**Hand-over after customer visit: palm-sized infrared dinosaur robot with remote**

The customer is a toy brand that designs its ranges in-house and has them made under contract. It wants a small robot dinosaur for children from five up, driven by an infrared remote. It will be sold as an impulse buy beside the till, so this is a cheap product and every extra part has to earn its place. Volume is 200,000 sets a year.

What the child gets:
- The robot should look as if it walks, and its eyes light up. Head, arms and tail are posed by hand and stay where they are put.
- The remote has two buttons: one for straight ahead, one to turn. With those two a child must be able to steer round a room.
- Speed is at least 60 mm/s on smooth floors and tables, indoors and dry. The remote must work from 8 m.

Limits:
- Robot: at most 85 mm high, 55 mm wide and 95 mm long in any pose.
- Remote: at most 75 mm across and 28 mm thick.
- The set weighs at most 80 g without the remote's batteries.
- The robot runs on 4.5 V from replaceable shop-bought cells, which are in it at sale. The buyer adds the remote's own.

The remote also closes the open end of the brand's existing retail can. The can is 62 mm inside and 63 mm outside. Its rim has two opposite slots, 2 mm wide and 4 mm deep, which must stop the remote from turning.

Rough use: children will hold the robot while it drives, and push it along the floor or tug at it with about 5 N. It will fall 0.75 m off tables. None of this may break it.

EN 71 and IEC 62115 apply. Battery covers must need a tool, and their screws must stay with the cover.

# The design

**What the drive has to survive**

I expect a robot of about 42 g (estimate). Three cases size it:
- Driving: the tyres slip at no more than 0.41 N × 0.8 × 7 mm = 2.3 mN·m. I rate the axle at 3 mN·m.
- Held or pushed: with 5 N on its back, one tyre skids at 5.4 N / 2 × 0.8 × 7 mm = 15 mN·m, or up to 30 if the hand bears on the left tyre alone.
- Falling: 0.042 kg × 9.81 × 0.75 m = 0.31 J.

**Looking like a walker, moving like a car**

1. *Wheels hidden in the feet.* A true walker must shift its weight over one foot at each step, and would still need steering. Instead, two 14 mm tyres run inside hollow feet whose soles stand 1.7 mm off the floor.

2. *Feet rocked by the axle.* An eccentric with 0.8 mm throw on each axle end works in a slot 14.2 mm from the foot's pivot. That rocks each foot asin(0.8 / 14.2) = 3.2° each way. The axle's flats set the two eccentrics opposed, so the feet shuffle. At the end of the stroke a sole still clears the floor by about 1.3 mm.

**Two commands from one motor**

3. *A ratchet instead of a second motor.* Two motors would steer better, but cost another motor, another bridge and five more gears. Here the left wheel is keyed to the axle and the right one runs loose. A ratchet on the axle drives the right wheel forward, and a backstop on the gear case stops it turning back. Forward therefore goes straight, and reverse swings the robot round its right wheel. With the tyres 24.8 mm apart, a full circle takes 2π × 24.8 / 73 = 2.1 s. The price is that it turns one way only.

4. *Pawls loaded end on.* The wheel has 19 teeth on each side of its web. Two opposite pawls on an odd count catch within half a pitch, 9.5°. Each PA6 pawl is strained by 1.5 × 0.6 × 0.58 / 6.6² = 1.2 % at every tooth. That is close to what PA6 recovers from.

**150 to 1 in a case 17 mm wide**

5. *Four equal spur stages.* A 6 × 12 mm coreless motor turns at about 15,000 rpm on loaded cells. Stages of 8 to 28 teeth give 3.5⁴ = 150, so 100 rpm and π × 14 × 100 / 60 = 73 mm/s. A worm would need fewer stages, but would lock when a child pushes the toy. Module 0.3 keeps the wheels under 9 mm across. Eight teeth need a profile shift to avoid undercut, and I use 0.5.

6. *No slip clutch.* Stall gives 0.18 mN·m × 150 × 0.6 = 16 mN·m at the axle, or 3.8 N at the last mesh. If one pinion tooth takes it all at the tip, it sees 3.8 × 0.68 × 6 / (1.3 × 0.44²) = 62 MPa. Moist PA6 yields at about 45 MPa (handbook), so before release the last pair needs wider or coarser teeth, sized for 30 mN·m, or a clutch. Rated torque gives only 12 MPa. A zener diode on the board absorbs what the motor generates when pushed.

7. *One case half places the gears.* Steel pins of 1 mm are pressed into the right half. The left half has 1.15 mm sockets that only retain the tips and back them at stall. One dowel has a round hole and the other a slot, so moulding scatter doesn't jam the halves.

**A big head on short feet**

8. *Axle behind, skid in front.* The centre of mass lies about 4 mm ahead of the axle (estimate). A skid 19 mm ahead of the axle takes the rest: the tyres carry 15 / 19, about 79 %. A rear skid 10 mm behind the axle hangs 1 mm off the floor and only stops a backward tip.

**Cells, eyes and wires**

9. *Three LR44 cells across the back.* Three AAA cells also give 4.5 V, but are 44.5 mm long, and the torso is under 30 mm wide and 34 mm high. The LR44 stack is 16.2 mm long.

10. *Covers.* The robot's door has two tabs and one screw; the remote's lid has two hooks and two screws. The M1.6 screws have a plain neck that floats in the cover, so they stay with it, and they enter brass inserts.

11. *Electronics in the head.* The receiver looks up through the crown, the lamps sit behind the lenses and the switch is at the back. Only four thin leads pass the neck. They are gripped in a silicone sleeve and end in one keyed plug. The neck stops at 35° each way, which protects them.

12. *Poses held by O-rings.* Each posed joint is a trapped flanged or headed peg with a greased O-ring squeezed about 0.2 mm. Bare plastic friction would fade with wear.

**A remote that is also a lid**

13. *Stacked layers.* Two AAA cells lie under the board, and the buttons stand above it. The top is 61.6 mm across at the seam, 0.2 mm a side inside the can, whose rim rests on the 63 mm bowl. Two nibs 1.6 mm wide enter its slots. The emitter sits below that rim and stands 3.5 mm out, with a rib behind it against knocks.

**Making 200,000 sets**

- Shells, arms, jaws and trim: injection-moulded ABS, which takes cement. The head, tail and feet draw sideways, the torso forward and backward. Only the rear torso and the arms need slides.
- Gear case, wheels, output gear and eccentrics: moulded acetal, for low friction.
- Pinion, compound gears and pawls: moulded PA6.
- Lenses: clear blue PS. Tyres: TPE, stretched over a bead.
- Axle: cold-headed steel with a collar and two flats as assembly stops.
- Contacts: one stamped spring-steel part, used six times.
- Two circuit boards: etched FR4 with soldered parts.
- Bought: motor, cells, switches, lamps, receiver, plugs, O-rings, pins, inserts and screws.

**Putting it together**

1. Press the pinion on the motor and the output gear on the axle.
2. Press the pins into the right case half; add axle, gears and motor; grease and close.
3. Fit backstop, wheels, ratchet and eccentrics, each to its stop.
4. Fit insert and contacts in the rear torso and solder the leads. Lay in drive, arms and sleeve, then screw on the front.
5. Plug in the board and close the head round it and the neck.
6. Screw on the feet; cement the caps, tail halves and studs.
7. Fit cells and door. Build the remote from its top downward.

The robot's cells come out with one screw, its board with two more. Jaws and tail are cemented and not repairable.

**Check against the brief**

- Robot 85 × 55 × 95 mm: met. It is 76 high, about 46 wide with the head fully turned, and about 82 long with the tail lowered.
- Remote 75 × 28 mm: met, 66.5 over the emitter and 23.6 thick.
- Set under 80 g: met, at about 68 g (estimate).
- 4.5 V from replaceable cells: met, 3 × 1.5 V, fitted before sale.
- Walking look and lit eyes: met, with feet that rock 3.2° each way and a lamp behind each lens.
- 60 mm/s: 73 calculated; to be tested on part-used cells. At 1.2 V each, measured off load, they give only about 54, as the load still costs the motor 5,000 rpm, so if the buyer counts those, the gear ratio must come down.
- 8 m range: to be tested. A distant remote strikes the upturned receiver nearly edge-on; if that falls short, it must be tilted or get a light guide.
- Straight and turn from two buttons: met, turning one way only.
- Can fit: met at nominal size, 61.6 mm in 62 and nibs 1.6 × 3.4 mm in slots 2 × 4 mm. The can's tolerances must be asked of the buyer.
- Covers: tool and captive screws met, with a 1.6 mm thread behind a 1.25 mm hole; the rest of EN 71 and IEC 62115 to be tested, above all that the LR44 cells stay shut in after a drop, then the pull on the small cemented studs.
- Holding and pushing: missed by the sum, as the last pinion yields at stall. To be tested, with tugging, once its teeth are stronger or a clutch is fitted.
- Fall of 0.75 m, and poses that stay: to be tested.
- Cheap: not costed; parts, tools and labour are still to be priced.

Two more points stay open and need an endurance run: the pawls flex up to 1,900 times a minute and may crack or take a set, which calls for longer ones, and the gears' contact ratio is only about 1.2, falling to about 1 at the worst tolerances (estimate), which calls for tighter tolerances or more pinion teeth.

design.py (build123d, millimetres) builds the pieces and their assembly, and ends with product, the parts list, where each made piece names the folder of its shop programs. Its other words: bodies: what moves as one, the first standing still; joins: how the copies of a body hold; joints: a tree, each at 0 in the pose drawn; stops: copies that meet at the end of a range; loops: pins that close a linkage; couples: gears, screws, belts and cables; rolls: how it runs on the floor; cables: drawn only; order: each copy with the way it comes from, and how far; show: about six seconds of the product at work; along: threaded on before the wire is fixed; beside: lies by the product; bends: pressed aside as the other moves; yearly: how many are made in a year; spec: the ratings, loads, sizes and flows of such a product; turn: leaves its place by turning; drives: what moves each axis; tools: tool points with their payload; tolerances: datums, sizes and fits that matter, by piece. Part 1 of 3:

FILE: design.py
import functools
import math

from build123d import *


# The robot faces -x. Handed pieces are drawn for its left side, where "out" is the distance from the middle toward -y.
# Heights count from a line 1 above the floor: STAND sets the robot on its tyres.
# Outlines are lists of corners: two coordinates and, where the corner is round, its radius.

WALL = 1.3  # head, torso, feet and remote
DRAFT = 1
SCREW_D, SCREW_PILOT, SCREW_CLEAR, SCREW_WELL = 1.7, 1.35, 1.9, 3.6  # thread-forming screws and their holes
BOSS_D, TUBE_D, SPIGOT = 3.7, 5.6, 1  # a screw boss enters the tube that faces it by SPIGOT
PLAY, CEMENT = 0.2, 0.15  # how much larger a hole is than a peg that turns in it, or is cemented in it
RING_CORD, RING_SQUEEZE, RING_GROOVE = 1, 0.2, 1.4  # a greased O-ring on each peg that is posed by hand gives its friction
RING_ROOM = RING_CORD * (1 - RING_SQUEEZE)
LEAD_IN = 0.3
# The screws of both cell covers are captive: the threaded tip is wound once through the cover's floor, in which the plain neck then floats.
# Undone, the tip draws back into the cover's pocket. It screws into a brass insert in a blind boss
CAPTIVE_D, CAPTIVE_L, CAPTIVE_THREAD, CAPTIVE_NECK, CAPTIVE_HEAD = 1.6, 5, 2, 1.1, (3.2, 1)
COVER_HOLE, COVER_FLOOR, COVER_POCKET_D, COVER_POCKET = 1.25, 0.9, 2, 1.5
INSERT_D, INSERT_L, INSERT_SUNK, INSERT_BOSS_D, INSERT_BOSS_L = 2.6, 3, 0.6, 5.4, 5.1
SIGN_L, SIGN_W, SIGN_H = 3, 0.6, 0.2  # plus and minus in the cell bays

# Head
HEAD_PROFILE = [(-10.5, 47.5, 1.5), (-26.6, 55.4, 1.5), (-27.4, 60), (-26.4, 66.6, 1.5), (-22.3, 70.6), (-16.3, 74.2, 1.5), (-5, 73.4), (6.3, 71.2, 1.5),
                (12.6, 68), (16.6, 63), (17.4, 57), (13.8, 51.4), (10.6, 47.5, 1.5)]
# crown, crease and cheek, each in three sections: out, front, back, bottom, top, and how far the wall there faces sideways
HEAD_BANDS = [[(0, -27.3, 17.2, 47.5, 74.1, 0), (5, -27, 16.7, 47.6, 73.9, 0), (9.4, -26.3, 15.7, 47.7, 73.6, 0.1)],
              [(9.4, -26.3, 15.7, 47.7, 73.6, 0.1), (10.4, -25.7, 15.2, 47.8, 73.2, 0.4), (11.1, -24.6, 14.4, 48, 72.4, 0.7)],
              [(11.1, -24.6, 14.4, 48, 72.4, 0.7), (13.4, -17, 10.2, 49.2, 69.3, 0.9), (15.3, -8, 4.5, 52.5, 64, 1)]]
# the brow, station by station: its edge at the eye, its outer edge, how far out
BROW = [((-17.4, 64.4), (-19.2, 66.4), 12.6), ((-15.4, 64.7), (-16.4, 68.8), 14.4), ((-11.5, 65.6), (-12.2, 71.5), 16), ((-7, 66.4), (-7, 71.7), 16.9),
        ((-2.5, 66.4), (-1.6, 71.2), 17.2), ((0.2, 65.9), (3.2, 69.9), 17.1), ((1.1, 64.4), (5.8, 66.4), 16.7), ((0.7, 61.8), (6.1, 62.4), 16.1), ((-0.2, 58.6), (5.8, 58), 15.6)]
BROW_CORE = [(-10.5, 68.3, 0.5), (-10.2, 69.9, 0.5), (-5.5, 70.3, 8), (0.4, 69.6, 0.5), (0.4, 68.3, 0.5), (-5.5, 68.7, 8)]
# the crest of three bumps
HEAD_BUMPS = [(-21, 70.2, 37, 5.2, 2.5), (-2.2, 72.2, -8, 4.6, 2.8), (12, 66.8, -46, 5, 2.5)]  # x, z, slope, half length, radius
EYE = [(-14.7, 65.4, 0.6), (-12.1, 58.5, 7), (-6.4, 56.4, 6), (0.7, 59.8, 7), (2.2, 66.9, 1.6), (-6, 67.6, 24)]
EYE_SEAT, LENS_FLANGE, LENS_WALL = 11.2, 0.8, 1
LENS_DOME = (-4.5, 61.8, 16.2, 21)  # x and z of its crown, how far out, radius
PUPIL, PUPIL_D, IRIS_D, PUPIL_OUT, PUPIL_R = (-8.2, 62.4), 4, 6.2, 17, 3.2
EYE_RIM, EYE_RIM_DEPTH = 0.6, 0.3
EAR, EAR_D, EAR_OUT = (5.5, 55.3), 12.4, 18.6
EAR_SEAT_D, EAR_SEAT_OUT = 9.6, 16.6  # the ring under each jaw disc
SNOUT = (-21.3, 61.7)
HEAD_SCREW_OUT, SCREW_FLOOR = 6.4, 1.4
RECEIVER_X, RECEIVER_HOLE = -9.3, 4
SWITCH_SLOT = (5, 2.5)  # width, height
JAW = [(3, 57), (-8.3, 53.9, 0.5), (-27.3, 60.2, 8), (-32, 61.1), (-32, 56), (-28.4, 55.1, 8), (-9.4, 48.6, 3), (3, 51)]
# the jaw's plan at three heights: z, then x and out of its middle, corner, cheek and end
JAW_PLANS = [(46, [(-31.2, 0), (-30.2, 10.6, 2), (-9, 15.6, 20), (4, 16.4)]), (54, [(-30.1, 0), (-29.1, 11.1, 2), (-9, 16.7, 20), (4, 16.8)]),
             (62, [(-28.5, 0), (-27.4, 11.1, 2), (-9, 16.6, 20), (4, 16.6)])]
JAW_ROOM = [(-26.8, 0), (-26.1, 9.5, 1), (-9, 13.3, 20), (4, 13.6), (5, 0)]

# Neck: a hollow flanged spigot, with a lug that meets a rib in the head
NECK_Z, NECK_D, NECK_BORE, NECK_FLANGE_D, NECK_FLANGE_Z, NECK_FLANGE_T = 47.2, 9, 6.4, 11.4, 49.75, 1.5
NECK_LUG_R, NECK_LUG_W, NECK_STOP, NECK_RANGE = 8.2, 4, (3.5, 5.5), 35  # the stop rib's front and back

# Torso
TORSO_BOTTOM = 13.5
# The apron closes the back between the heels. The floor falls toward it, along the draw
APRON, APRON_OUT = [(0, 14.7), (14.1, 14.7), (13.6, 10.6, 3), (12.6, 9.4), (11.6, 9.4), (12.3, 11, 2), (12.5, TORSO_BOTTOM - 0.17), (0, TORSO_BOTTOM - 0.03)], 12
# z, chest, back, half width
TORSO = [(12, 10.3, 12, 12.6), (17, 12.3, 14, 13.5), (22, 14, 15, 14.1), (27, 15.1, 15.2, 14.3), (32, 15.6, 14.9, 14.3), (37, 15.4, 14.1, 14), (42, 14.4, 12.7, 13.2), (48, 12.3, 10.4, 11.5)]
CHEST_FULL, BACK_FULL = 2.1, 2.6  # 2 is an ellipse
RELIEF = 0.3  # how far the armour plates and the door stand proud
CHEST_Z, CHEST_D, CHEST_HUB_D, CHEST_GROOVE, CHEST_SEGMENTS = 35.2, 15.6, 8.2, 0.6, 4
YOKE = [(5.6, 49), (6.6, 44, 8), (11.6, 39, 8), (17, 37.4), (17, 49)]  # y, z
TRUNKS_FRONT = [(0, 25.2), (10, 25.6, 7), (13.4, 29.5, 6), (15.5, 34), (15.5, 10), (0, 10)]
TRUNKS_BACK = [(0, 25.8), (12, 25.8, 2), (15.5, 33.6), (15.5, 10), (0, 10)]
SHOULDER_Z, SHOULDER_OUT, SHOULDER_D = 42.9, 14.7, 9
LUG, LUG_R, LUG_OUT = (14.3, 20.5), 6.2, 12.4  # it runs straight into the back, along the draw
CAP_D, CAP_H = 8.8, 2.6
CAP_PEG = 3

# Cell bay and door: three LR44 cells (IEC 60086, 11.6 x 5.4) end to end
LR44_D, LR44_H = 11.6, 5.4
BAY, BAY_WALL, CELL_PLAY = (5, 33.3), 1.1, 0.15
TORSO_SCREW_Y, TORSO_SCREW_X = 5, -2.6  # under the cells
DOOR = [(0, 27.1), (10.5, 27.1, 1.2), (10.5, 39.5, 2), (2.9, 40.2, 1), (2.9, 45.3, 2.7), (0, 45.3)]  # y, z
DOOR_SCREW_Z = 42.2
DOOR_SEAT = 9.3
DOOR_SCREW_X = DOOR_SEAT + COVER_POCKET + COVER_FLOOR
DOOR_TAB_Y, DOOR_TAB_W, DOOR_TAB_T, DOOR_TAB_Z = 2.7, 3.2, 1.4, 26.15  # two tabs hook behind the sill
DOOR_HINGE, DOOR_SWING = (15.3, 27), 11  # the door tips about the sill's edge until its tabs are free
DOOR_SLOT = (4.9, 5.9, 29.2, 37.4)
DOOR_EDGE = 0.5
NOTCH_HALF, NOTCH_X, NOTCH_Z = 4.5, 2, 40  # lets a nail in over the cells, past their middle
BAY_SIGN = (5.4, 36.9)  # y, z

# Cell contact, one piece for robot and remote. The tongue springs TONGUE_FREE degrees further out than it sits, so that it still presses the shortest cells.
# The lips of its channel stop a cell, or its pip, before the strip yields
CONTACT_T, CONTACT_L, CONTACT_W, BARB, BARB_X = 0.2, 9, 7, 0.2, 2
TAB_L, TAB_W, TAB_HOLE = 4.5, 2.2, 0.9
TONGUE_ROOT, TONGUE_L, TONGUE_W, TONGUE_TIP_W, TONGUE_GAP, TONGUE_R, TONGUE_ANGLE, TONGUE_FREE = 8, 6, 3.6, 1, 0.4, 0.8, 17, 11
CHANNEL_MOUTH = 2.9
TONGUE_REACH = CONTACT_T + TONGUE_R * (1 - math.cos(math.radians(TONGUE_ANGLE))) + TONGUE_L * math.sin(math.radians(TONGUE_ANGLE))

# Tail, drawn raised; it swivels about the normal of its slanted seam
TAIL_ROOT, TAIL_TILT = (23.3, 23), 29
TAIL_SEAM = [(-6.9, -7, 2.5), (1, -7, 8), (6.7, -4.2, 3), (6.7, 4.2, 3), (1, 7, 8), (-6.9, 7, 2.5)]
TAIL_BASE, TAIL_BASE_DEPTH = [(-6.4, -9, 1), (-4, -9, 1), (-2.6, -7.5, 1), (-2.6, 7.5, 1), (-4, 9, 1), (-6.4, 9, 1)], 10.4
TAIL_CORE = [(12, 25.1), (17, 24.7, 2), (26, 19.9, 0.6), (17, 16.5, 3), (12, 16)]
# The O-ring is squeezed under the floor, and lifts it against the peg's head. The head is a cone, which stays under the door's sill in the mould
TAIL_PEG_D, TAIL_HEAD_D, TAIL_HEAD_RIM, TAIL_HEAD_T, TAIL_FLOOR = 4, 6.4, 0.6, 1.4, 1.9
# z, front, back, half width
TAIL = [(17, 16.7, 29.2, 7.2), (23, 16.8, 29.5, 7), (29, 16.9, 29.1, 6.4), (35, 17, 28, 5.4), (41, 17.1, 26.2, 4.3), (46, 17.2, 24.2, 3.3), (50, 17.3, 22.2, 2.5),
        (52.1, 17.6, 21.1, 1.9), (53.2, 18.3, 20.3, 1.1), (53.5, 18.9, 19.7, 0.4)]
TAIL_FLANK = [(17.9, 27.9, 1), (27.6, 22.6, 1.5), (27.4, 31, 20), (25, 41, 20), (20.2, 51.4, 0.8), (18.1, 48, 4)]  # the raised panel that carries the studs
TAIL_FULL, TAIL_WALL = 2.8, 1.2
TAIL_BUMPS = [(28.9, 27.3, -85, 3.3, 2.1), (27.3, 36.2, -74, 3.2, 2), (24.6, 44.4, -67, 3, 1.9)]
STUDS = [(23.2, 30.9, 5, 6.8), (22.3, 39.4, 3.9, 5.3), (20.7, 46.6, 2.9, 3.8)]  # x, z, diameter, how far out its seat is
STUD_H = 1.15
STUD_PEG = 1.6
TAIL_PINS, TAIL_PIN_D = [(22.8, 35.2), (26.3, 28.9)], 1.5
TAIL_POSE = 180

# Arm, from the shoulder, with the upper arm hanging
ARM_IN, ARM_OUT = 14.8, 21.2
HUB_D, ELBOW_D, UPPER_ARM = 8.4, 6, 11
FOREARM = [(0, -9.4), (-7.6, -8.4, 20), (-11.4, -8.3), (-11.4, -11.1), (-7.5, -10.9, 15), (0, -12.6)]
CLAW = [(-9.6, -8.1, 0.5), (-13.1, -7.8, 0.5), (-15.7, -11, 0.5), (-15.4, -15.3, 0.5), (-13.2, -17.5, 0.5), (-11.7, -16.5, 0.5), (-12.9, -14.4, 1), (-12.4, -12.2, 2), (-9.6, -11.1, 0.5)]
CLAW_W, FINGERS, KNUCKLE = 6.4, 3, -13.5  # the grooves between the fingers end at the knuckle
ARM_PEG_D, ARM_FLANGE_D, ARM_FLANGE_OUT, ARM_FLANGE_T = 4, 5.6, 11.5, 1.2
ARM_POSE, ARM_RANGE = 23, (-46.8, 36.6)  # from the foot to the jaw

# Foot
PIVOT_Z, FOOT_IN = 19.3, 0.9
FOOT = [(-19, 18), (-6.4, 18.8, 5), (-3.3, 25.3, 5), (3.2, 25.3, 5), (9.8, 14.8, 30), (19.3, 8.3, 3), (19.6, 3.3, 0.9), (6, 0.7, 50), (-9, 0.7, 30),
        (-20.4, 2.4, 0.9), (-20.4, 5, 0.9), (-13, 7.1, 15), (0.9, 7.7, 0.4), (0.9, 13.3, 0.4), (-19, 12.4)]
FOOT_SIDE = [(-3, 18.9, 60), (22, 17.3), (22, 0)]  # plans are x and out
COLLAR_PLAN = [(-17.6, 0), (-16, 16.3, 5), *FOOT_SIDE]
LEDGE_PLAN = [(-22, 0), (-22, 12.2), (-13, 16.9, 6), *FOOT_SIDE]
BAND_PLAN = [(-16.3, 0), (-15, 14.8, 3.5), (-3, 17.2, 60), (4, 17.2), (4, 0)]
TOE, TOE_OUT = [(-14, 11), (-16.6, 11, 0.9), (-20.4, 8.9, 10), (-23.6, 5.9, 2), (-23.2, 2.9, 0.9), (-14, 1.8)], 12.7
LEDGE_BEVEL = [(-22, 11.2, 4.5), (-13, 15.4, 7.1), (-3, 17.3, 7.55), (0.9, 17.3, 7.7)]  # x, out and z of its upper edge
FOOT_BOSS_D, FOOT_BOSS_OUT, FOOT_WELL_D, FOOT_WELL_OUT = 8.6, 19.3, 6.2, 15.8
FOOT_HUB_D, FOOT_HUB_IN, FOOT_PLAY = 8.2, 10.2, 0.15  # a long hub reaches into the torso and runs on the gear case's post
FOOT_CUT = [(-14.2, 0), (-13.6, 9, 10), (-6, 15.2, 10), (8, 15.2, 12), (14.6, 12.6, 4), (15.6, 0)]  # room for the torso
FOOT_ROOM = [(-17, -0.5), (-17, 16.8), (-6, 17.4, 1), (-4, 15, 1), (7.8, 15.1, 1), (18.1, 7.6, 2), (18.4, -0.5)]
FOOT_ROOM_PLAN = [(-15, 0), (-13.9, 13.7, 2.5), (-3, 15.9, 40), (2.6, 15.9), (2.7, 17.2), (19, 16.2), (19, 0)]
TOE_ROOM = [(-12, -0.5), (-12, 9.6), (-16.4, 9.6, 1), (-22.2, 5.4, 2), (-21.6, -0.5)]

# Drive: four spur stages of 8 to 28 teeth, 150 to 1, greased. Gears and case are precision mouldings, with bores and centres within 0.03
MODULE, PINION_TEETH, WHEEL_TEETH, SHIFT, BACKLASH, GEAR_CLEAR = 0.3, 8, 28, 0.5, 0.07, 0.04
STAGE = WHEEL_TEETH / PINION_TEETH
CENTRES = MODULE * (PINION_TEETH + WHEEL_TEETH) / 2 - GEAR_CLEAR  # under load the gears take up their play; the contact ratio is then 1.2, and over 1 at all tolerances
TYRE_D, TYRE_BORE, TYRE_W, RIM_D, RIM_BEAD = 14, 11.8, 3.2, 12, 0.25
BEAD_FLAT = RIM_D / 2 + 0.02
WHEEL_IN, WHEEL_WEB, WHEEL_HUB_D, END_FLOAT = 10.8, 1, 4, 0.1
# The axle's collar stops the output gear. The ends of its two flats stop the fixed wheel and the ratchet, and the eccentrics butt on these, flush with its ends.
AXLE, AXLE_D, AXLE_L, AXLE_PLAY = (5, 6), 1.5, 33.2, 0.1
COLLAR_D, COLLAR_T, FLAT_IN, FLAT_DEPTH = 2.6, 0.6, 12.6, 0.35
FLOOR_Z = AXLE[1] - TYRE_D / 2
TRAIN_ANGLES = [90, 105, 145, 128]  # from each shaft to the next, from the axle up to the motor
SHAFTS = [AXLE]
for angle in TRAIN_ANGLES:
    SHAFTS.append((SHAFTS[-1][0] + CENTRES * math.cos(math.radians(angle)), SHAFTS[-1][1] + CENTRES * math.sin(math.radians(angle))))
GEAR_W, GEAR_L, GEAR_STEP, GEAR_PLAY = 1.4, 3.1, 1.6, 0.1
GEAR_Y = [-6.9 + GEAR_STEP * k for k in (3, 2, 1, 0)]  # left face of the gear on each shaft
OUTPUT_Y, OUTPUT_L = GEAR_Y[0] + 0.2, 4
NOSE_D, NOSE_L = 1.7, 0.3  # each pinion runs against a nose on its post, which clears the next wheel
PIN_D, PIN_L, PRESS = 1, 12, 0.02  # the axle is knurled under the output gear, and its flats drive the rest; the pins are pressed into the right half of the case
PIN_ROOM, PIN_LEAD_IN = 0.15, 0.25  # the right half alone places the pins; the left half's sockets keep them in, and back their tips at a stall
DIMPLE_D, DIMPLE_DEPTH = 1.2, 0.35  # sinks the stub of a gate below a running face
GEAR_GATE, PAWL_GATE, ECCENTRIC_GATE = (2.8, 0), (-2.6, 1.2), (1.4, -1.3)
MOTOR_D, MOTOR_L, MOTOR_SHAFT, MOTOR_E, MOTOR_Y, MOTOR_PINION_L = 6, 12, 0.8, 4, -2.7, 2
CASE = [(0.2, 1.35, 4.6), (9.8, 1.35, 4.6), (9.8, 17.6, 6), (-1.9, 28.1, 3), (-8.3, 28.1, 3.5), (-8.3, 22, 3), (-5.7, 18.6, 3), (-5.7, 12.2, 1.5), (0.2, 10, 1.5)]  # its inside
CASE_WALL, CASE_OUT, CASE_FLOOR, BEARING_D, BEARING_OUT = 1, 8.5, 1.2, 3.8, WHEEL_IN - END_FLOAT
CASE_SCREWS, CASE_SCREW_OUT = [(-2.9, 5.6), (12.9, 5)], 2
DOWELS, DOWEL_D, DOWEL_L, DOWEL_PLAY = [(-7.5, 3.9), (7.7, 22.3)], 1.6, 2.6, 0.03  # they line the halves up before the pins enter
DOWEL_SLOT = 0.4  # the front dowel has a round hole, and the upper one a slot that is so much longer than wide
DOWEL_LEAN = math.degrees(math.atan2(DOWELS[1][1] - DOWELS[0][1], DOWELS[1][0] - DOWELS[0][0]))
RAILS, RAIL_T, RAIL_H = (-4.5, 7), 1, 1.3  # two on each side take the torso's floor between them
KEEL, KEEL_T = [(-14, 0.2), (-14, 2.2), (-3, 7.6), (13, 7), (16.4, 2.4), (15.6, 1), (-3, 1.6)], 1
# The robot rides on its tyres and the front skid. The rear skid only keeps it from tipping back, and stands clear of the rocking heels.
SKID_D, SKID_LIFT = 3.6, 1
SKIDS = [(-14, FLOOR_Z + SKID_D / 2), (15, FLOOR_Z + SKID_LIFT + SKID_D / 2)]
POST_D, POST_OUT, JOURNAL_D, JOURNAL_OUT, FOOT_SCREW_D = 5.6, 14.6, 4, 16, 2
THROW, ECCENTRIC_D, ECCENTRIC_IN = 0.8, 5.4, 14.6
ECCENTRIC_W = AXLE_L / 2 - ECCENTRIC_IN
SLOT_LEAN = math.degrees(math.atan2(AXLE[0], PIVOT_Z - AXLE[1]))  # the slot in each foot points at its pivot
# The right wheel has a ring of teeth on each side of its web. The ratchet on the axle drives it forward, and the backstop on the case holds it in reverse.
# Each has two straight pawls, which take the torque end on. The teeth are odd in number, so one pawl catches within half a pitch
RATCHET_TEETH, RATCHET_ROOT, RATCHET_TIP, MOUTH = 19, 5.15, 4.85, 0.5
PAWL_T, PAWL_W, PAWL_SLIT, PAWL_ROOT, PAWL_BACK, PAWL_ANGLE, PAWL_PRELOAD, PAWL_SIDE = 0.6, 1.5, 0.6, -2.3, -3.8, 40, 0.05, 0.2
BACKSTOP_AF, BACKSTOP_IN, FREE_HUB_D = 4.7, 7.5, 3.2
WEB_IN = WHEEL_IN + 0.1
DRUM_IN, BACKSTOP_Y, RATCHET_Y = CASE_OUT + 0.3, WEB_IN - PAWL_SIDE - PAWL_W, WEB_IN + WHEEL_WEB + PAWL_SIDE

# Head board
BOARD_Z, BOARD_T, BOARD_PLAY = 59.3, 0.8, 0.12
BOARD_RIBS, BOARD_RIB_T = (-16.6, 11.5), 1.2
BOARD_ENDS, BOARD_HALF, BOARD_END_HALF = (-17.8, 14.2), 8, 6.4
SWITCH_X, SWITCH_PITCH, SWITCH_TRAVEL = 11.9, 2.5, 2
SWITCH_L, SWITCH_W, SWITCH_H, LEVER = 8.5, 3.7, 3.5, (2, 1.5, 4)
LEAD_PITCH, LEAD = 2.54, 0.5
LAMP_LEGS_OUT, LAMP_OUT = 5.6, 7.6
RECEIVER_LEGS_X, RECEIVER_TOP = -4.2, 71.6
SLEEVE_BORE, SLEEVE_WALL, SLEEVE_Z, SLEEVE_L, SLEEVE_GRIP = 1.6, 0.3, 44.8, 4, 2  # the torso's halves grip the four leads in it
WIRE_D, HEAD_SOCKET = 0.6, (-0.4, 0)
# Keyed wire-to-board plugs of 1.25 pitch, under each board
PLUG_PITCH, SOCKET_END, SOCKET_W, SOCKET_H, SOCKET_WALL, SOCKET_FLOOR, MATED_H, CRIMP_DEPTH, PIN_HOLE = 1.25, 1.5, 3.2, 4.2, 0.5, 1, 5.7, 2.4, 0.55

# Remote, about its own middle, with the emitter toward +y
REMOTE_AT, REMOTE_TURN = (-22, 62), -70
SEAM_Z, BOWL_R, TOP_R, TOP_EDGE_Z, TOP_Z = 13.7, 31.5, 30.6, 21, 23.6
BOWL = [(26.6, 0, 3), (BOWL_R - 0.1, 10.6, 3), (BOWL_R, SEAM_Z)]
DOME_R = (TOP_R ** 2 + (TOP_Z - TOP_EDGE_Z) ** 2) / (2 * (TOP_Z - TOP_EDGE_Z))
BUTTON_X, BUTTON_D, BUTTON_Z, BUTTON_RING_D = 19.3, 12, 23.4, 13.8
BUTTON_SEAT, BUTTON_PLAY = 20.9, 0.35  # the play keeps a button from holding its switch down
SWOOSH, SWOOSH_W, ENGRAVED = [(-19.2, -5), (-13.6, -19.5), (3.4, -29.4)], 1.6, 0.5  # a groove for the ramp that curls out from each button
TOP_MARKS = [(-3.4, 5.5, 6.5, 1), (-3.4, 1.5, 8, 2), (-3.4, -7.1, 8, 1.5), (-3.4, -10.8, 6.5, 1), (0, -22, 9, 5.5)]  # x, y, length, width
TOP_DOT = (-3.4, -2.9, 3)
EMITTER_D, EMITTER_Z, EMITTER_Y, EMITTER_LEGS_Y = 5, 10.9, 26.4, 23.5
AAA_D, AAA_L = 10.5, 44.3  # IEC 60086 LR03, which is 43.3 to 44.5 long
AAA_PLAY = 0.3  # at each end, so that the longest cell goes in
AAA_Y, AAA_Z, AAA_CONTACT_Z = 5.3, 6.8, 10.4
KEY_X, KEY_GAP, KEY_W = 21.65, 4.4, 1.2  # two ribs at each plus end pass only the pip, so a cell that is turned round doesn't go in
# The lid has a hook and a screw near each end
LID_HALF, LID_EDGE, LID_SCREW, LID_BOSS_D = 24.6, 12.2, (17.5, -14.8), 5.2
LID = [(0, -11.7), (14.6, -11.7, 1), (14.6, -17.7, 2.7), (20.4, -17.7, 2.7), (20.4, -11.7, 1), (LID_HALF, -11.7, 3), (LID_HALF, LID_EDGE, 3), (0, LID_EDGE)]
LID_SCREWS = [(s * LID_SCREW[0], LID_SCREW[1]) for s in (-1, 1)]
LID_SCREW_Z = CAPTIVE_HEAD[1] + 0.1
LID_BOSS_Z = LID_SCREW_Z + COVER_FLOOR + COVER_POCKET
HOOK_X, HOOK_W, HOOK_T, HOOK_REACH, LID_RIB, LID_SWING = 17, 5, 1.3, 1.7, (21, 0.55, 3), 12  # the rib's half length, half width and height
REMOTE_SCREWS, REMOTE_SCREW_Z = [(-11, 19), (11, 19), (0, -23)], 12.2
REMOTE_BOARD = [(0, -7), (23, -7, 1), (23, 9, 2), (14, 23.5, 2), (5, 26, 2), (0, 26)]
REMOTE_BOARD_Z, REMOTE_BOARD_T, TACT_H, TACT_TRAVEL = 14.6, 1, 4.3, 0.25
REMOTE_SOCKET = (-15.8, 14.6)


def side(out=0, at=(0, 0)):
    """The plane that far out on the left, with x and z as its axes and its origin at at."""
    return Plane(origin=(at[0], -out, at[1]), x_dir=(1, 0, 0), z_dir=(0, -1, 0))


def across(x=0, at=(0, 0)):
    """The plane across the robot at x, with y and z as its axes; it faces backward."""
    return Plane(origin=(x, *at), x_dir=(0, 1, 0), z_dir=(1, 0, 0))


def level(z=0, at=(0, 0)):
    return Plane(origin=(*at, z))


def outline(corners, inset=0):
    """A face through the corners, each with its radius, drawn in by inset."""
    if sum(a[0] * b[1] - a[1] * b[0] for a, b in zip(corners, corners[1:] + corners[:1])) < 0:
        corners = corners[::-1]
    spots, runs = [Vector(c[0], c[1]) for c in corners], []
    for k, corner in enumerate(corners):
        come, go = (spots[k] - spots[k - 1]).normalized(), (spots[(k + 1) % len(spots)] - spots[k]).normalized()
        turn = math.atan2(come.cross(go).Z, come.dot(go))
        inward = (come + go).normalized().rotate(Axis.Z, 90)
        spot = spots[k] + inward * (inset / math.cos(turn / 2))
        radius = max(corner[2] - math.copysign(1, turn) * inset, 0.4) if len(corner) > 2 else 0
        reach, sag = radius * abs(math.tan(turn / 2)), math.copysign(radius, turn) * (1 / math.cos(turn / 2) - 1)
        runs.append([spot - come * reach, spot + inward * sag, spot + go * reach] if radius else [spot])
    edges = []
    for run, after in zip(runs, runs[1:] + runs[:1]):
        edges += [Edge.make_three_point_arc(*run)] if len(run) == 3 else []
        edges.append(Edge.make_line(run[-1], after[0]))
    return Face(Wire(edges))


def polar(radius, angle):
    return (radius * math.cos(math.radians(angle)), radius * math.sin(math.radians(angle)))


def oblong(u0, u1, v0, v1, *radius):
    return [(u0, v0, *radius), (u1, v0, *radius), (u1, v1, *radius), (u0, v1, *radius)]


def both_sides(corners):
    """An outline that is symmetric about its second axis, from its one half."""
    return [c for c in corners if c[0]] + [(-c[0], *c[1:]) for c in corners[::-1] if c[0]]


def pad(plane, corners, depth, draft=DRAFT, inset=0, edge=0):
    """An extrusion that narrows by its draft away from the plane, either way; edge rounds its far end."""
    with BuildPart() as prism:
        extrude(outline(corners, inset), amount=abs(depth), taper=draft)
        if edge:
            fillet(prism.faces().sort_by(Axis.Z)[-1].edges(), edge)
    return plane * (prism.part if depth > 0 else prism.part.mirror(Plane.XY)).solid()


def turned(plane, corners):
    """A round body about the plane's normal, from an outline of radii and heights."""
    return plane * Solid.revolve(Plane.XZ * outline(corners), 360, Axis.Z)


def peg(plane, d, length, draft=DRAFT, lead=0):
    """A boss, pin or hole of diameter d on the plane; it narrows by its draft, and lead chamfers its end."""
    tip, way = d / 2 - abs(length) * math.tan(math.radians(draft)), math.copysign(1, length)
    end = [(tip, length - way * lead), (tip - lead, length)] if lead else [(tip, length)]
    return turned(plane, [(0, 0), (d / 2, 0), *end, (0, length)])


def bore(plane, d, length, draft=DRAFT):
    """Like peg, but d is its small end, on the plane."""
    return peg(plane, d, length, -draft)


def mouth(plane, d, lead=LEAD_IN):
    """The lead-in of a hole of diameter d; it goes in along the plane's normal, or against it if lead is negative."""
    return turned(plane, [(0, 0), (d / 2 + abs(lead), 0), (d / 2, lead), (0, lead)])


def insert_hole(plane):
    """The blind hole for a threaded insert, under the plane."""
    return peg(plane, INSERT_D, -INSERT_SUNK - INSERT_L - 0.4, 0) + mouth(plane, INSERT_D, -LEAD_IN)


def captive_hole(plane):
    """Pocket and hole for a captive screw, from the cover's inner face on the plane."""
    pocket, hole, end = COVER_POCKET_D / 2, COVER_HOLE / 2, COVER_POCKET + COVER_FLOOR + 0.5
    return turned(plane, [(0, -0.5), (pocket, -0.5), (pocket, COVER_POCKET), (hole, COVER_POCKET), (hole, end), (0, end)])


def sign(plane, plus, depth):
    """A plus or a minus on the plane."""
    with BuildPart() as mark:
        with BuildSketch():
            for turn in (0, 90)[:1 + plus]:
                Rectangle(SIGN_L, SIGN_W, turn)
        extrude(amount=depth)
    return plane * mark.part.solid()


def ring_seat(plane, d, length, wide=RING_ROOM, deep=RING_GROOVE):
    """The hole for a peg of diameter d, with the recess for its O-ring at the mouth."""
    seat, hole = d / 2 + wide, (d + PLAY) / 2
    return turned(plane, [(0, -1), (seat, -1), (seat, deep), (hole, deep), (hole, length), (0, length)])


def hexagon(plane, flats, depth):
    return pad(plane, [polar(flats / math.sqrt(3), 60 * k) for k in range(6)], depth, 0)


def ball(centre, radius, axis=(1, 0, 0)):
    return Solid.make_sphere(radius, Plane(origin=centre, z_dir=axis))


def plan(corners):
    """An upright prism on the left side, from corners x and out."""
    return pad(level(-1), [(x, -out, *radius) for x, out, *radius in corners], 70, 0)


def block(x0, x1, y0, y1, z0, z1):
    return Solid.make_box(abs(x1 - x0), abs(y1 - y0), abs(z1 - z0), Plane(origin=(min(x0, x1), min(y0, y1), min(z0, z1))))


def arch(plane, half, high, full):
    """Half a section, closed by its chord: 2 x half wide, leaning in by the draft. full: 2 is an ellipse, 4 nearly square."""
    lean, spots = 0.025 * high, []
    for k in range(13):
        c, s = math.cos(k * math.pi / 12), abs(math.sin(k * math.pi / 12))
        r = (abs(c) ** full + s ** full) ** (-1 / full)
        spots.append(Vector((half - min(lean, half / 4) * r * s) * r * c, high * r * s))
    ways = [Vector(-min(lean, half / 4), way * high) * (math.pi / 12) for way in (1, -1)]
    curve = Edge.make_spline(spots, ways, parameters=list(range(13)), scale=False)
    return plane * Wire([curve, Edge.make_line(spots[-1], spots[0])])


def bump(x, z, slope, half, radius):
    """Half an oval on the middle plane."""
    with BuildPart() as oval:
        with BuildSketch():
            Ellipse(half, radius)
            split(bisect_by=Plane.XZ, keep=Keep.BOTTOM)
        revolve(axis=Axis.X, revolution_arc=180)
    return (Pos(x, 0, z) * Rot(90, 0, slope) * oval.part).solid()


def trim_disc(d, out, ring, base=0):
    """The outline of a bevelled disc with a ring groove in its face."""
    groove = [(ring / 2 + 0.25, out - 0.1), (ring / 2 + 0.1, out - 0.35), (ring / 2 - 0.1, out - 0.35), (ring / 2 - 0.25, out)]
    return [(0, base), (d / 2 + 0.02 * (out - base), base), (d / 2, out - 0.13 * d, 0.4), (d * 0.37, out - 0.1, 0.4), *groove, (0, out)]


def other_hand(part):
    with BuildPart() as mirrored:
        add(part, clean=False)
        mirror(about=Plane.XZ, mode=Mode.REPLACE)
    return mirrored.part


# Head


@functools.cache
def head_skin(wall=0.0):
    """The left half of the skull, less wall."""
    poles = []
    for k, corner in enumerate(HEAD_PROFILE):
        spot = Vector(*corner[:2])
        before, after = (Vector(*HEAD_PROFILE[(k + step) % len(HEAD_PROFILE)][:2]) - spot for step in (-1, 1))
        poles += [spot + before.normalized() * corner[2], spot, spot + after.normalized() * corner[2]] if len(corner) > 2 else [spot]
    x0, x1, z0, z1 = (end(c[axis] for c in HEAD_PROFILE) for axis in (0, 1) for end in (min, max))

    def ring(out, front, back, bottom, top, sideways):
        inset = wall * math.sqrt(1 - sideways ** 2)
        length, height = back - front - 2 * inset, top - bottom - 2 * inset
        spots = [(front + inset + (p.X - x0) / (x1 - x0) * length, wall * sideways - out, bottom + inset + (p.Y - z0) / (z1 - z0) * height) for p in poles]
        return Wire([Edge.make_bspline(spots, list(range(len(spots) + 1)), 3, periodic=True)])

    faces = [face for band in HEAD_BANDS for face in Shell.make_loft([ring(*row) for row in band]).faces()]
    return Solid(Shell([*faces, Face(ring(*HEAD_BANDS[0][0])), Face(ring(*HEAD_BANDS[-1][-1]))])).fix()


def brow():
    """The ridge over the eye, which curls down to the jaw disc."""
    root, sections = 8.6, []
    for inner, outer, out in BROW:
        way = Vector(outer[0] - inner[0], 0, outer[1] - inner[1])
        plane = Plane(origin=Vector(inner[0], -root, inner[1]) + way / 2, x_dir=way, z_dir=way.cross(Vector(0, -1, 0)))
        sections.append(arch(plane, way.length / 2 + 0.3, out - root, 4.5))
    return Solid.make_loft(sections) - peg(side(0, EAR), EAR_D + 0.5, 20, 0)


def head_openings():
    """Eye, brow core, neck, receiver hole and switch slot."""
    (width, height), lever = SWITCH_SLOT, BOARD_Z + BOARD_T + SWITCH_W / 2
    return [pad(side(EYE_SEAT - 1), EYE, 8, inset=-0.05), pad(side(7), BROW_CORE, 7.4), ring_seat(level(NECK_Z), NECK_D, NECK_FLANGE_Z - NECK_Z),
            peg(level(71, (RECEIVER_X, 0)), RECEIVER_HOLE, 4, 0), block(13, 19, -width / 2, 1, lever - height / 2, lever + height / 2)]


@functools.cache
def head_outside():
    """The left half of the head as a solid: skull, eye rim, brow, crest and the ring under the jaw disc."""
    with BuildPart() as head:
        add(head_skin())
        add(pad(side(EYE_SEAT), EYE, 7, inset=-EYE_RIM) - head_skin(EYE_RIM_DEPTH), mode=Mode.SUBTRACT)
        add(brow())
        for spot in HEAD_BUMPS:
            add(bump(*spot))
        add(turned(side(0, EAR), [(EAR_SEAT_D / 2 - 1.2, 11), (EAR_SEAT_D / 2 + 0.06, 11), (EAR_SEAT_D / 2, EAR_SEAT_OUT), (EAR_SEAT_D / 2 - 1.1, EAR_SEAT_OUT)]))
    return head.part


@functools.cache
def head_shell():
    """What both halves of the head share."""
    lug_at_stop = Rot(0, 0, -NECK_RANGE) * block(0, 20, -NECK_LUG_W / 2, 20, NECK_Z, 60)
    inside = [pad(side(16), EYE, EYE_SEAT - 16, inset=-1.2),  # lens seat
              pad(side(16), oblong(-NECK_FLANGE_D / 2 - 1, NECK_FLANGE_D / 2 + 1, NECK_Z, NECK_FLANGE_Z - 0.05), -16, 0.55),  # thicker floor under the flange
              pad(side(16), oblong(*NECK_STOP, 48, NECK_FLANGE_Z + NECK_FLANGE_T + 0.2), -12) - lug_at_stop]
    for x in BOARD_RIBS:
        rib = pad(side(15), oblong(x - BOARD_RIB_T / 2 - 0.1, x + BOARD_RIB_T / 2 + 0.1, BOARD_Z - 1.5, BOARD_Z + BOARD_T + 1.5), BOARD_END_HALF - 16.4, 0.6)
        inside.append(rib - block(x - 2, x + 2, 0, -BOARD_END_HALF - BOARD_PLAY, BOARD_Z - BOARD_PLAY, BOARD_Z + BOARD_T + BOARD_PLAY))
    with BuildPart() as shell:
        add(head_outside(), clean=False)
        add(head_skin(WALL), mode=Mode.SUBTRACT)
        for feature in inside:
            add(feature & head_skin(WALL / 2))
        for opening in head_openings():
            add(opening, mode=Mode.SUBTRACT)
    return shell.part


def make_head_left():
    reach = HEAD_SCREW_OUT - SCREW_FLOOR
    with BuildPart() as head:
        add(head_shell())
        for at in (SNOUT, EAR):
            boss = bore(side(-reach, at), BOSS_D, reach + 0.5, 0.6) + (bore(side(-reach, at), BOSS_D, 22, 0.6) & head_skin(WALL / 2))
            add(boss - peg(side(-reach, at), SCREW_PILOT, 7, 0))
    return head.part


def head_wells():
    return [bore(side(HEAD_SCREW_OUT, at), SCREW_WELL, 12, 0.6) for at in (SNOUT, EAR)]


def make_head_right():
    end = HEAD_SCREW_OUT - SCREW_FLOOR - SPIGOT
    with BuildPart() as head:
        add(head_shell())
        for at, well in zip((SNOUT, EAR), head_wells()):
            tube = bore(side(end, at), TUBE_D, 13, 0.6) & head_skin(WALL / 2)
            add(tube - peg(side(end, at), BOSS_D + 0.15, SPIGOT, 0) - peg(side(end, at), SCREW_CLEAR, 4, 0))
            add(well, mode=Mode.SUBTRACT)
    return other_hand(head.part)


@functools.cache
def jaw_outside():
    with BuildPart() as jaw:
        for z, corners in JAW_PLANS:
            with BuildSketch(level(z)):
                add(outline([(x, -out, *radius) for x, out, *radius in corners] + [(corners[-1][0], 0)]))
        loft()
        add(pad(side(), JAW, 18), mode=Mode.INTERSECT)
        outer = [edge for face in jaw.faces().filter_by(GeomType.BSPLINE) if face.normal_at().Y < -0.02 for edge in face.edges()]
        fillet([edge for edge in outer if sum(edge.is_same(other) for other in outer) == 1 and edge.center().Y < -0.1 and edge.center().X < 2.5], 0.5)
        add(plan(JAW_ROOM), mode=Mode.SUBTRACT)
        add(turned(side(0, EAR), [(0, 9), (EAR_D / 2 + 0.13, 9), (EAR_D / 2, EAR_OUT - 2.1, 0.6), (4.4, EAR_OUT - 0.7),
                                  (4.1, EAR_OUT - 0.7), (4, EAR_OUT - 0.3), (2, EAR_OUT, 8), (0, EAR_OUT)]))
    return jaw.part


def jaw_hollows():
    return [head_skin(-0.05), bore(side(EAR_SEAT_OUT + 0.05, EAR), EAR_SEAT_D + CEMENT, -9, 0.6)]


@functools.cache
def make_jaw_left():
    with BuildPart() as jaw:
        add(jaw_outside())
        for hollow in jaw_hollows():
            add(hollow, mode=Mode.SUBTRACT)
    return jaw.part


def jaw_hole():
    return peg(side(EAR_SEAT_OUT - 1, EAR), SCREW_WELL + 0.2, 4, 0)


def make_jaw_right():
    with BuildPart() as jaw:
        add(make_jaw_left())
        add(jaw_hole(), mode=Mode.SUBTRACT)
    return other_hand(jaw.part)


def lens_dome(wall=0.0):
    x, z, out, radius = LENS_DOME
    return ball((x, radius - out, z), radius - wall)


def lens_room(wall):
    return pad(side(EYE_SEAT - 2), EYE, 8, inset=wall) & lens_dome(wall)


@functools.cache
def make_lens_left():
    with BuildPart() as lens:
        add(pad(side(EYE_SEAT - 1), EYE, 7, inset=0.03) & lens_dome())
        add(pad(side(EYE_SEAT - 0.02), EYE, -1, 0, -LENS_FLANGE))
        add(peg(side(EYE_SEAT, PUPIL), IRIS_D, 7, 0) & lens_dome(-0.2))
        add(peg(side(EYE_SEAT + 3, PUPIL), PUPIL_D, 4, 0) & ball((PUPIL[0], PUPIL_R - PUPIL_OUT, PUPIL[1]), PUPIL_R))
        add(lens_room(LENS_WALL), mode=Mode.SUBTRACT)
    return lens.part


def make_lens_right():
    return other_hand(make_lens_left())


# Torso


@functools.cache
def torso_skin(way, wall=0.0):
    """The front (way -1) or rear (1) half of the torso's egg, less wall."""
    sections = [arch(Plane(origin=(0, 0, z), x_dir=(0, -way, 0), z_dir=(0, 0, 1)), wide - wall, (back if way > 0 else chest) - wall, BACK_FULL if way > 0 else CHEST_FULL)
                for z, chest, back, wide in TORSO]
    return Solid.make_loft(sections)


def torso_height(way, wall=0.0):
    """What lies between the torso's flat top and bottom."""
    return pad(across(), oblong(-20, 20, TORSO_BOTTOM + wall, NECK_Z - wall), 35 * way, 0.7)


@functools.cache
def torso_room(way, wall):
    return torso_skin(way, wall) & torso_height(way, wall)


def shoulder_plane(s):
    """The inner face of the left (s -1) or right arm's hub; it looks into the torso."""
    return Plane(origin=(0, s * ARM_IN, SHOULDER_Z), x_dir=(1, 0, 0), z_dir=(0, -s, 0))


def torso_openings(way):
    """Neck bore with its grip for the leads, holes for the shoulders and the feet's hubs on the seam, and the floor's opening for the gear case."""
    case_end = max(way * x for x, z, *_ in CASE if z < PIVOT_Z) + CASE_WALL + 0.05
    neck = [(0, NECK_Z - 2), (SLEEVE_GRIP / 2, NECK_Z - 2), (SLEEVE_GRIP / 2, NECK_Z - 0.1), (NECK_BORE / 2, NECK_Z + 0.1), (NECK_BORE / 2, NECK_Z + 5), (0, NECK_Z + 5)]
    tools = [turned(level(), neck), pad(across(), oblong(-CASE_OUT - 0.2, CASE_OUT + 0.2, TORSO_BOTTOM - 1, TORSO_BOTTOM + 4), way * case_end, 0.7)]
    for s in (-1, 1):
        tools += [peg(side(s * 9, (0, PIVOT_Z)), FOOT_HUB_D + 2 * PLAY, s * 7, 0), peg(shoulder_plane(s).offset(ARM_IN - ARM_FLANGE_OUT - 0.1), ARM_FLANGE_D + 0.3, 2.6, 0),
                  ring_seat(shoulder_plane(s), ARM_PEG_D, 4)]
    return tools


def chest_ring():
    """The segments round the badge on the chest."""
    with BuildPart() as ring:
        with BuildSketch(across(-8, (0, CHEST_Z))):
            Circle(CHEST_D / 2)
            Circle(CHEST_HUB_D / 2 + CHEST_GROOVE, mode=Mode.SUBTRACT)
            with PolarLocations(CHEST_D / 2, CHEST_SEGMENTS, 180 / CHEST_SEGMENTS):
                Rectangle(CHEST_D / 2, CHEST_GROOVE, mode=Mode.SUBTRACT)
        extrude(amount=-12)
    return ring.part

def torso_shell(way):
    """What both halves of the torso share: armour plates, shoulders and neck."""
    half_space = block(0, 40 * way, -30, 30, 0, 60)
    plates = [pad(across(), [(s * y, *rest) for y, *rest in YOKE], 20 * way, 0) for s in (-1, 1)]
    plates.append(pad(across(), both_sides(TRUNKS_BACK if way > 0 else TRUNKS_FRONT), 20 * way, 0))
    if way < 0:
        plates += [*chest_ring().solids(), peg(across(-8, (0, CHEST_Z)), CHEST_HUB_D, -12, 0)]
    spigot, flange, top = NECK_D / 2, NECK_FLANGE_D / 2, NECK_FLANGE_Z + NECK_FLANGE_T
    with BuildPart() as shell:
        add(torso_skin(way))
        for plate in plates:
            add(torso_skin(way, -RELIEF) & plate)
        add(torso_height(way), mode=Mode.INTERSECT)
        add(torso_room(way, WALL), mode=Mode.SUBTRACT)
        for s in (-1, 1):
            boss = turned(side(0, (0, SHOULDER_Z)), [(0, s * 10.8), (SHOULDER_D / 2 + 0.3, s * 10.8), (SHOULDER_D / 2, s * (SHOULDER_OUT - 0.2), 0.5), (0, s * SHOULDER_OUT)])
            add(boss & pad(across(), oblong(-20, 20, 30, NECK_Z - 0.1), 20 * way, 0.7))
            add(pad(across(12 * way), oblong(s * 10.5, s * 16, SHOULDER_Z - SHOULDER_D / 2 - 0.6, NECK_Z), -13 * way, 0.7) & torso_room(way, WALL / 2))
        add(turned(level(), [(0, NECK_Z - 0.5), (spigot, NECK_Z - 0.5), (spigot, NECK_FLANGE_Z), (flange, NECK_FLANGE_Z + 0.05), (flange, top - 0.05), (0, top + 0.2)]) & half_space)
    return shell.part


def make_torso_front():
    end = TORSO_SCREW_X - SCREW_FLOOR
    with BuildPart() as front:
        add(torso_shell(-1))
        motor_x, motor_z = SHAFTS[4]
        add(pad(across(-14), oblong(MOTOR_Y + MOTOR_L, 15, motor_z - 2.5, motor_z - 1), motor_x + 15) & torso_skin(-1, WALL / 2))  # keeps the motor in its seat
        for y in (-TORSO_SCREW_Y, TORSO_SCREW_Y):
            add(bore(across(end, (y, BAY[1])), BOSS_D, -13, 0.6) & torso_skin(-1, WALL / 2))
            add(peg(across(end, (y, BAY[1])), SCREW_PILOT, -8, 0), mode=Mode.SUBTRACT)
        add(bay_body(BAY_WALL + PLAY), mode=Mode.SUBTRACT)  # the cell bay reaches past the seam, under the shoulders
        for opening in torso_openings(-1):
            add(opening, mode=Mode.SUBTRACT)
    return front.part


def seam_plane(offset=0):
    return Plane(Location((TAIL_ROOT[0], 0, TAIL_ROOT[1]), (0, TAIL_TILT, 0))).offset(offset)


def lug(wall=0.0):
    """The barrel across the lower back that carries the tail root and its caps."""
    x, z = LUG
    radius, start = LUG_R - wall, 3
    with BuildPart() as barrel:
        with BuildSketch(Plane.XZ):
            add(outline([(start, z - radius - 0.15), (x + radius, z - radius + 0.1, radius - 0.3), (x + radius, z + radius - 0.1, radius - 0.3), (start, z + radius + 0.15)]))
        extrude(amount=15, both=True)
        add(pad(across(start - 1), oblong(wall - LUG_OUT - 0.3, LUG_OUT + 0.3 - wall, 10, 30), 22), mode=Mode.INTERSECT)
        if not wall:
            fillet([edge for face in barrel.faces() if abs(face.normal_at().Y) > 0.9 for edge in face.edges() if edge.center().X > start + 1], 1.2)
    return barrel.part.solid()


def tail_core():
    return pad(side(-9), TAIL_CORE, 18, 0) & pad(across(11), oblong(-6.8, 6.8, 5, 35), 16, 14)


def contact_channel(depth):
    """Room for a contact, in its own coordinates: a T-slot that is depth long and narrows to its lips, and a slit for the tab."""
    end = Plane(origin=(depth, 0, 0), x_dir=(0, 1, 0), z_dir=(1, 0, 0))
    wide, narrow, lips = CONTACT_W / 2 + 0.15, TONGUE_W / 2 + 0.4, CHANNEL_MOUTH / 2
    tee = both_sides([(wide, -0.15), (wide, CONTACT_T + 0.2), (narrow, CONTACT_T + 0.2), (lips, TONGUE_REACH - 0.7), (lips, 2.4)])
    return pad(end, tee, -depth, 0.55) + pad(end.offset(-depth), oblong(-TAB_W / 2 - 0.45, TAB_W / 2 + 0.45, -0.06, CONTACT_T + 0.3), -TAB_L - 0.5, 0.55)


def robot_contact(s):
    """Where the contact lies on the left (s -1) or the right."""
    return Plane(origin=(DOOR_SEAT - CONTACT_L - 0.1, s * (1.5 * LR44_H + TONGUE_REACH), BAY[1]), x_dir=(1, 0, 0), z_dir=(0, -s, 0))


def bay(wall, half, rim):
    """A trough for the cells, from its round floor back to rim."""
    x, z = BAY
    radius = LR44_D / 2 + 0.1 + wall
    corners = [(rim, z - radius - 0.1), (x - radius, z - radius + 0.02, radius - 0.1), (x - radius, z + radius - 0.02, radius - 0.1), (rim, z + radius + 0.1)]
    return pad(side(-15), corners, 30, 0) & pad(across(rim), oblong(-half - 0.15, half + 0.15, 20, 45), -15, 0.7)


def bay_body(wall):
    """The cell bay and its contact channels from outside, wall thick."""
    return bay(wall, 1.5 * LR44_H + TONGUE_REACH + wall + 0.1, DOOR_SEAT + 2)


def nail_notch(wall=0.0):
    return pad(across(DOOR_SEAT + 0.2 - wall), oblong(-NOTCH_HALF - wall, NOTCH_HALF + wall, BAY[1] + 4.4 + wall / 2, NOTCH_Z + wall, 0.8), NOTCH_X - DOOR_SEAT - 0.2, 0.7)


def tab_windows(bottom, top, front):
    """Windows in the bay's floor for the door's tabs. The sill's inner end is their catch."""
    half = DOOR_TAB_W / 2 + 0.2
    return [block(front, DOOR_SEAT + DOOR_TAB_T + 0.15, s * DOOR_TAB_Y - half, s * DOOR_TAB_Y + half, bottom, top) for s in (-1, 1)]


def rear_pockets():
    """All that opens toward the back: door recess, cell bay with its notch and signs, contact channels, the insert's hole and screw wells."""
    tools = [pad(across(17), both_sides(DOOR), DOOR_SEAT - 17, 0.7, -0.22), bay(0, 1.5 * LR44_H + CELL_PLAY, DOOR_SEAT + 0.2), *tab_windows(DOOR_HINGE[1], 29, 2)]
    tools += [nail_notch(), insert_hole(across(DOOR_SEAT, (0, DOOR_SCREW_Z)))]
    tools += [sign(across(BAY[0], (s * BAY_SIGN[0], BAY_SIGN[1])), s < 0, -8) & bay(SIGN_H, 10, DOOR_SEAT) for s in (-1, 1)]
    tools += [robot_contact(s) * contact_channel(CONTACT_L + 0.3) for s in (-1, 1)]
    return tools + [bore(across(TORSO_SCREW_X, (y, BAY[1])), SCREW_WELL, 4) for y in (-TORSO_SCREW_Y, TORSO_SCREW_Y)]


def rear_fittings(wall):
    """The frame under the door and the body of the cell bay, wall thick, and the insert's boss."""
    frame = pad(across(17), both_sides(DOOR), DOOR_SEAT - wall - 17, 0.7, -wall - 0.22) & torso_room(1, WALL / 3)
    body = bay_body(wall) & (torso_room(1, WALL / 4) + block(-5, 1, -12, 12, 20, 45))
    return [frame, body, nail_notch(wall), peg(across(DOOR_SEAT - 0.5, (0, DOOR_SCREW_Z)), INSERT_BOSS_D, 0.5 - INSERT_BOSS_L)]


def apron():
    return pad(side(-15), APRON, 30, 0) & pad(across(), oblong(-APRON_OUT, APRON_OUT, 5, 20), 16, 2)


def cap_seats():
    """A spot face and a hole for each tail cap."""
    radius = CAP_D / 2 + 0.2
    return [turned(side(0, LUG), [(0, s * 10.8), (CAP_PEG / 2, s * 10.8), (CAP_PEG / 2, s * (LUG_OUT - 0.1)), (radius, s * (LUG_OUT - 0.1)), (radius + 0.1, s * 20), (0, s * 20)]) for s in (1, -1)]


def make_torso_rear():
    end, shank, chin = TORSO_SCREW_X - SCREW_FLOOR - SPIGOT, TAIL_PEG_D / 2, TAIL_FLOOR + 0.15
    with BuildPart() as root:
        for plane, corners in ((seam_plane(), TAIL_SEAM), (seam_plane(-TAIL_BASE_DEPTH), TAIL_BASE)):
            with BuildSketch(plane):
                add(outline(corners))
        loft()
        add(lug())
        add(turned(seam_plane(), [(0, -1), (shank, -1), (shank, chin), (TAIL_HEAD_D / 2, chin), (TAIL_HEAD_D / 2, chin + TAIL_HEAD_RIM),
                                  (shank - 0.3, chin + TAIL_HEAD_T), (0, chin + TAIL_HEAD_T + 0.05)]))
        add(torso_room(1, WALL / 2), mode=Mode.SUBTRACT)
    with BuildPart() as rear:
        add(torso_shell(1))
        add(root.part)
        add(apron())
        add(lug(WALL), mode=Mode.SUBTRACT)
        add(tail_core(), mode=Mode.SUBTRACT)
        for fitting in rear_fittings(BAY_WALL):
            add(fitting)
        add(pad(level(NECK_FLANGE_Z + 0.1), oblong(NECK_BORE / 2 + 0.5, NECK_LUG_R, -NECK_LUG_W / 2, NECK_LUG_W / 2, 0.4), NECK_FLANGE_T - 0.2, 0))
        for y in (-TORSO_SCREW_Y, TORSO_SCREW_Y):
            add(bore(across(end, (y, BAY[1])), TUBE_D, 4.8))
            add(peg(across(end, (y, BAY[1])), BOSS_D + 0.15, SPIGOT, 0), mode=Mode.SUBTRACT)
            add(peg(across(end, (y, BAY[1])), SCREW_CLEAR, 4, 0), mode=Mode.SUBTRACT)
        for tool in [*rear_pockets(), *tab_windows(25.4, DOOR_HINGE[1], 0), *torso_openings(1), *cap_seats()]:
            add(tool, mode=Mode.SUBTRACT)
    return rear.part


def door_room(wall):
    """The hollow of the door, round the rib that keeps the cells down."""
    rib = pad(across(16), oblong(-1.5 * LR44_H + 1, 1.5 * LR44_H - 1, BAY[1] - 0.65, BAY[1] + 0.65), BAY[0] + LR44_D / 2 + 0.15 - 16, 0.7)
    return (pad(across(DOOR_SEAT - 2), oblong(-DOOR[1][0], DOOR[1][0], DOOR[1][1], DOOR[2][1] - 0.6, 2), 10, 0.7, wall) & torso_skin(1, wall - RELIEF)) - rib


def door_slot():
    """The cells' pull tab comes out here."""
    return pad(across(10), oblong(*DOOR_SLOT, 0.45), 7, 0)


def door_well():
    return bore(across(DOOR_SCREW_X, (0, DOOR_SCREW_Z)), SCREW_WELL, 5)


def door_sweep():
    """The door's upper edges fall away toward its seat, so that it can tip out."""
    lifts = (-5, -5, -1.15, -1.15, -0.85, -0.85)  # of each corner, 1 behind the seat
    upper = [(y + 0.1 * bool(y), z + lift, *radius) for (y, z, *radius), lift in zip(DOOR, lifts)]
    return Solid.extrude(across(DOOR_SEAT - 1) * outline(both_sides(upper)), (9, 0, 9 * math.tan(math.radians(DOOR_SWING + 2))))


def make_battery_door():
    with BuildPart() as door:
        add(pad(across(DOOR_SEAT), both_sides(DOOR), 8, 0.7) & torso_skin(1, -RELIEF))
        fillet(door.faces().sort_by(SortBy.AREA).filter_by(GeomType.BSPLINE)[-1].edges(), DOOR_EDGE)
        add(door_sweep(), mode=Mode.INTERSECT)
        add(door_room(1.2), mode=Mode.SUBTRACT)
        for y in (-DOOR_TAB_Y, DOOR_TAB_Y):
            add(block(DOOR_SEAT, DOOR_SEAT + DOOR_TAB_T, y - DOOR_TAB_W / 2, y + DOOR_TAB_W / 2, DOOR_TAB_Z, DOOR[1][1] + 0.5))
        add(door_slot(), mode=Mode.SUBTRACT)
        add(door_well(), mode=Mode.SUBTRACT)
        add(captive_hole(across(DOOR_SEAT, (0, DOOR_SCREW_Z))), mode=Mode.SUBTRACT)
    return door.part


def make_tail_cap():
    with BuildPart() as cap:
        add(turned(Plane.XY, trim_disc(CAP_D, CAP_H, 4.4)))
        add(peg(Plane.XY, CAP_PEG - CEMENT, -1.6, 0, 0.3))
        add(turned(Plane.XY, oblong(CAP_PEG / 2, CAP_D / 2 - 1.4, -1, 1)), mode=Mode.SUBTRACT)
    return cap.part


# Tail


@functools.cache
def tail_skin(wall=0.0):
    """The left half of the raised tail, less wall."""
    sections = [arch(Plane(origin=((front + back) / 2, 0, z), x_dir=(1, 0, 0), z_dir=(0, 0, -1)), (back - front) / 2 - wall, wide - wall, TAIL_FULL)
                for z, front, back, wide in TAIL if wide > 2 * wall]
    floor = seam_plane(0.1 + TAIL_FLOOR * wall / TAIL_WALL)
    return (Solid.make_loft(sections) - pad(Plane(origin=floor.origin, x_dir=floor.x_dir, z_dir=floor.y_dir), oblong(-15, 15, 0, 15), -16, -0.8)).solid()


def tail_openings():
    return [ring_seat(seam_plane(), TAIL_PEG_D, TAIL_FLOOR + 0.5, RING_GROOVE, RING_ROOM), *(peg(side(out + 1, (x, z)), STUD_PEG, -3.6, 0) for x, z, d, out in STUDS)]


@functools.cache
def tail_shell():
    with BuildPart() as shell:
        add(tail_skin())
        add(tail_skin(-RELIEF) & pad(side(1), TAIL_FLANK, 8))
        for spot in TAIL_BUMPS:
            add(bump(*spot))
        for x, z, d, out in STUDS:
            add(turned(side(0, (x, z)), [(0, out - 2.4), (d / 2 + 0.9, out - 2.4), (d / 2 + 0.55, out, 0.4), (0, out)]))
        add(tail_skin(TAIL_WALL), mode=Mode.SUBTRACT)
        for at in TAIL_PINS:
            add(bore(side(0, at), 2.4 * TAIL_PIN_D, 8) & tail_skin(TAIL_WALL / 2))
        for opening in tail_openings():
            add(opening, mode=Mode.SUBTRACT)
    return shell.part


def make_tail_left():
    with BuildPart() as half:
        add(tail_shell())
        for at in TAIL_PINS:
            add(peg(side(0, at), TAIL_PIN_D, -2.4, 0, 0.3))
    return half.part


def make_tail_right():
    with BuildPart() as half:
        add(tail_shell())
        for at in TAIL_PINS:
            add(peg(side(0, at), TAIL_PIN_D + CEMENT, 2.8, 0), mode=Mode.SUBTRACT)
    return other_hand(half.part)


def stud(d):
    """A rivet-like stud with a ring and a pip."""
    crown = [(d / 2, STUD_H * 0.5), (d * 0.36, STUD_H * 0.9), (d * 0.27, STUD_H * 0.9), (d * 0.22, STUD_H * 0.75), (d * 0.13, STUD_H * 1.1), (0, STUD_H * 1.15)]
    with BuildPart() as part:
        add(turned(Plane.XY, [(0, 0), (d / 2, 0), *crown]))
        add(peg(Plane.XY, STUD_PEG - CEMENT, -1.4, 0, 0.2))
    return part.part


def make_large_stud():
    return stud(STUDS[0][2])


def make_middle_stud():
    return stud(STUDS[1][2])


def make_small_stud():
    return stud(STUDS[2][2])


# Arms and feet


def arm_cores():
    """Pockets from the inner side that keep the walls even."""
    flange = ARM_FLANGE_OUT - ARM_FLANGE_T
    return [peg(side(flange), 2, ARM_OUT - flange - 2, 0.6), peg(side(ARM_IN, (0, -UPPER_ARM)), ELBOW_D - 2.8, 4.3),
            pad(side(ARM_IN), oblong(-0.9, 0.9, -UPPER_ARM, -HUB_D / 2 - 0.8, 0.5), 3.4)]
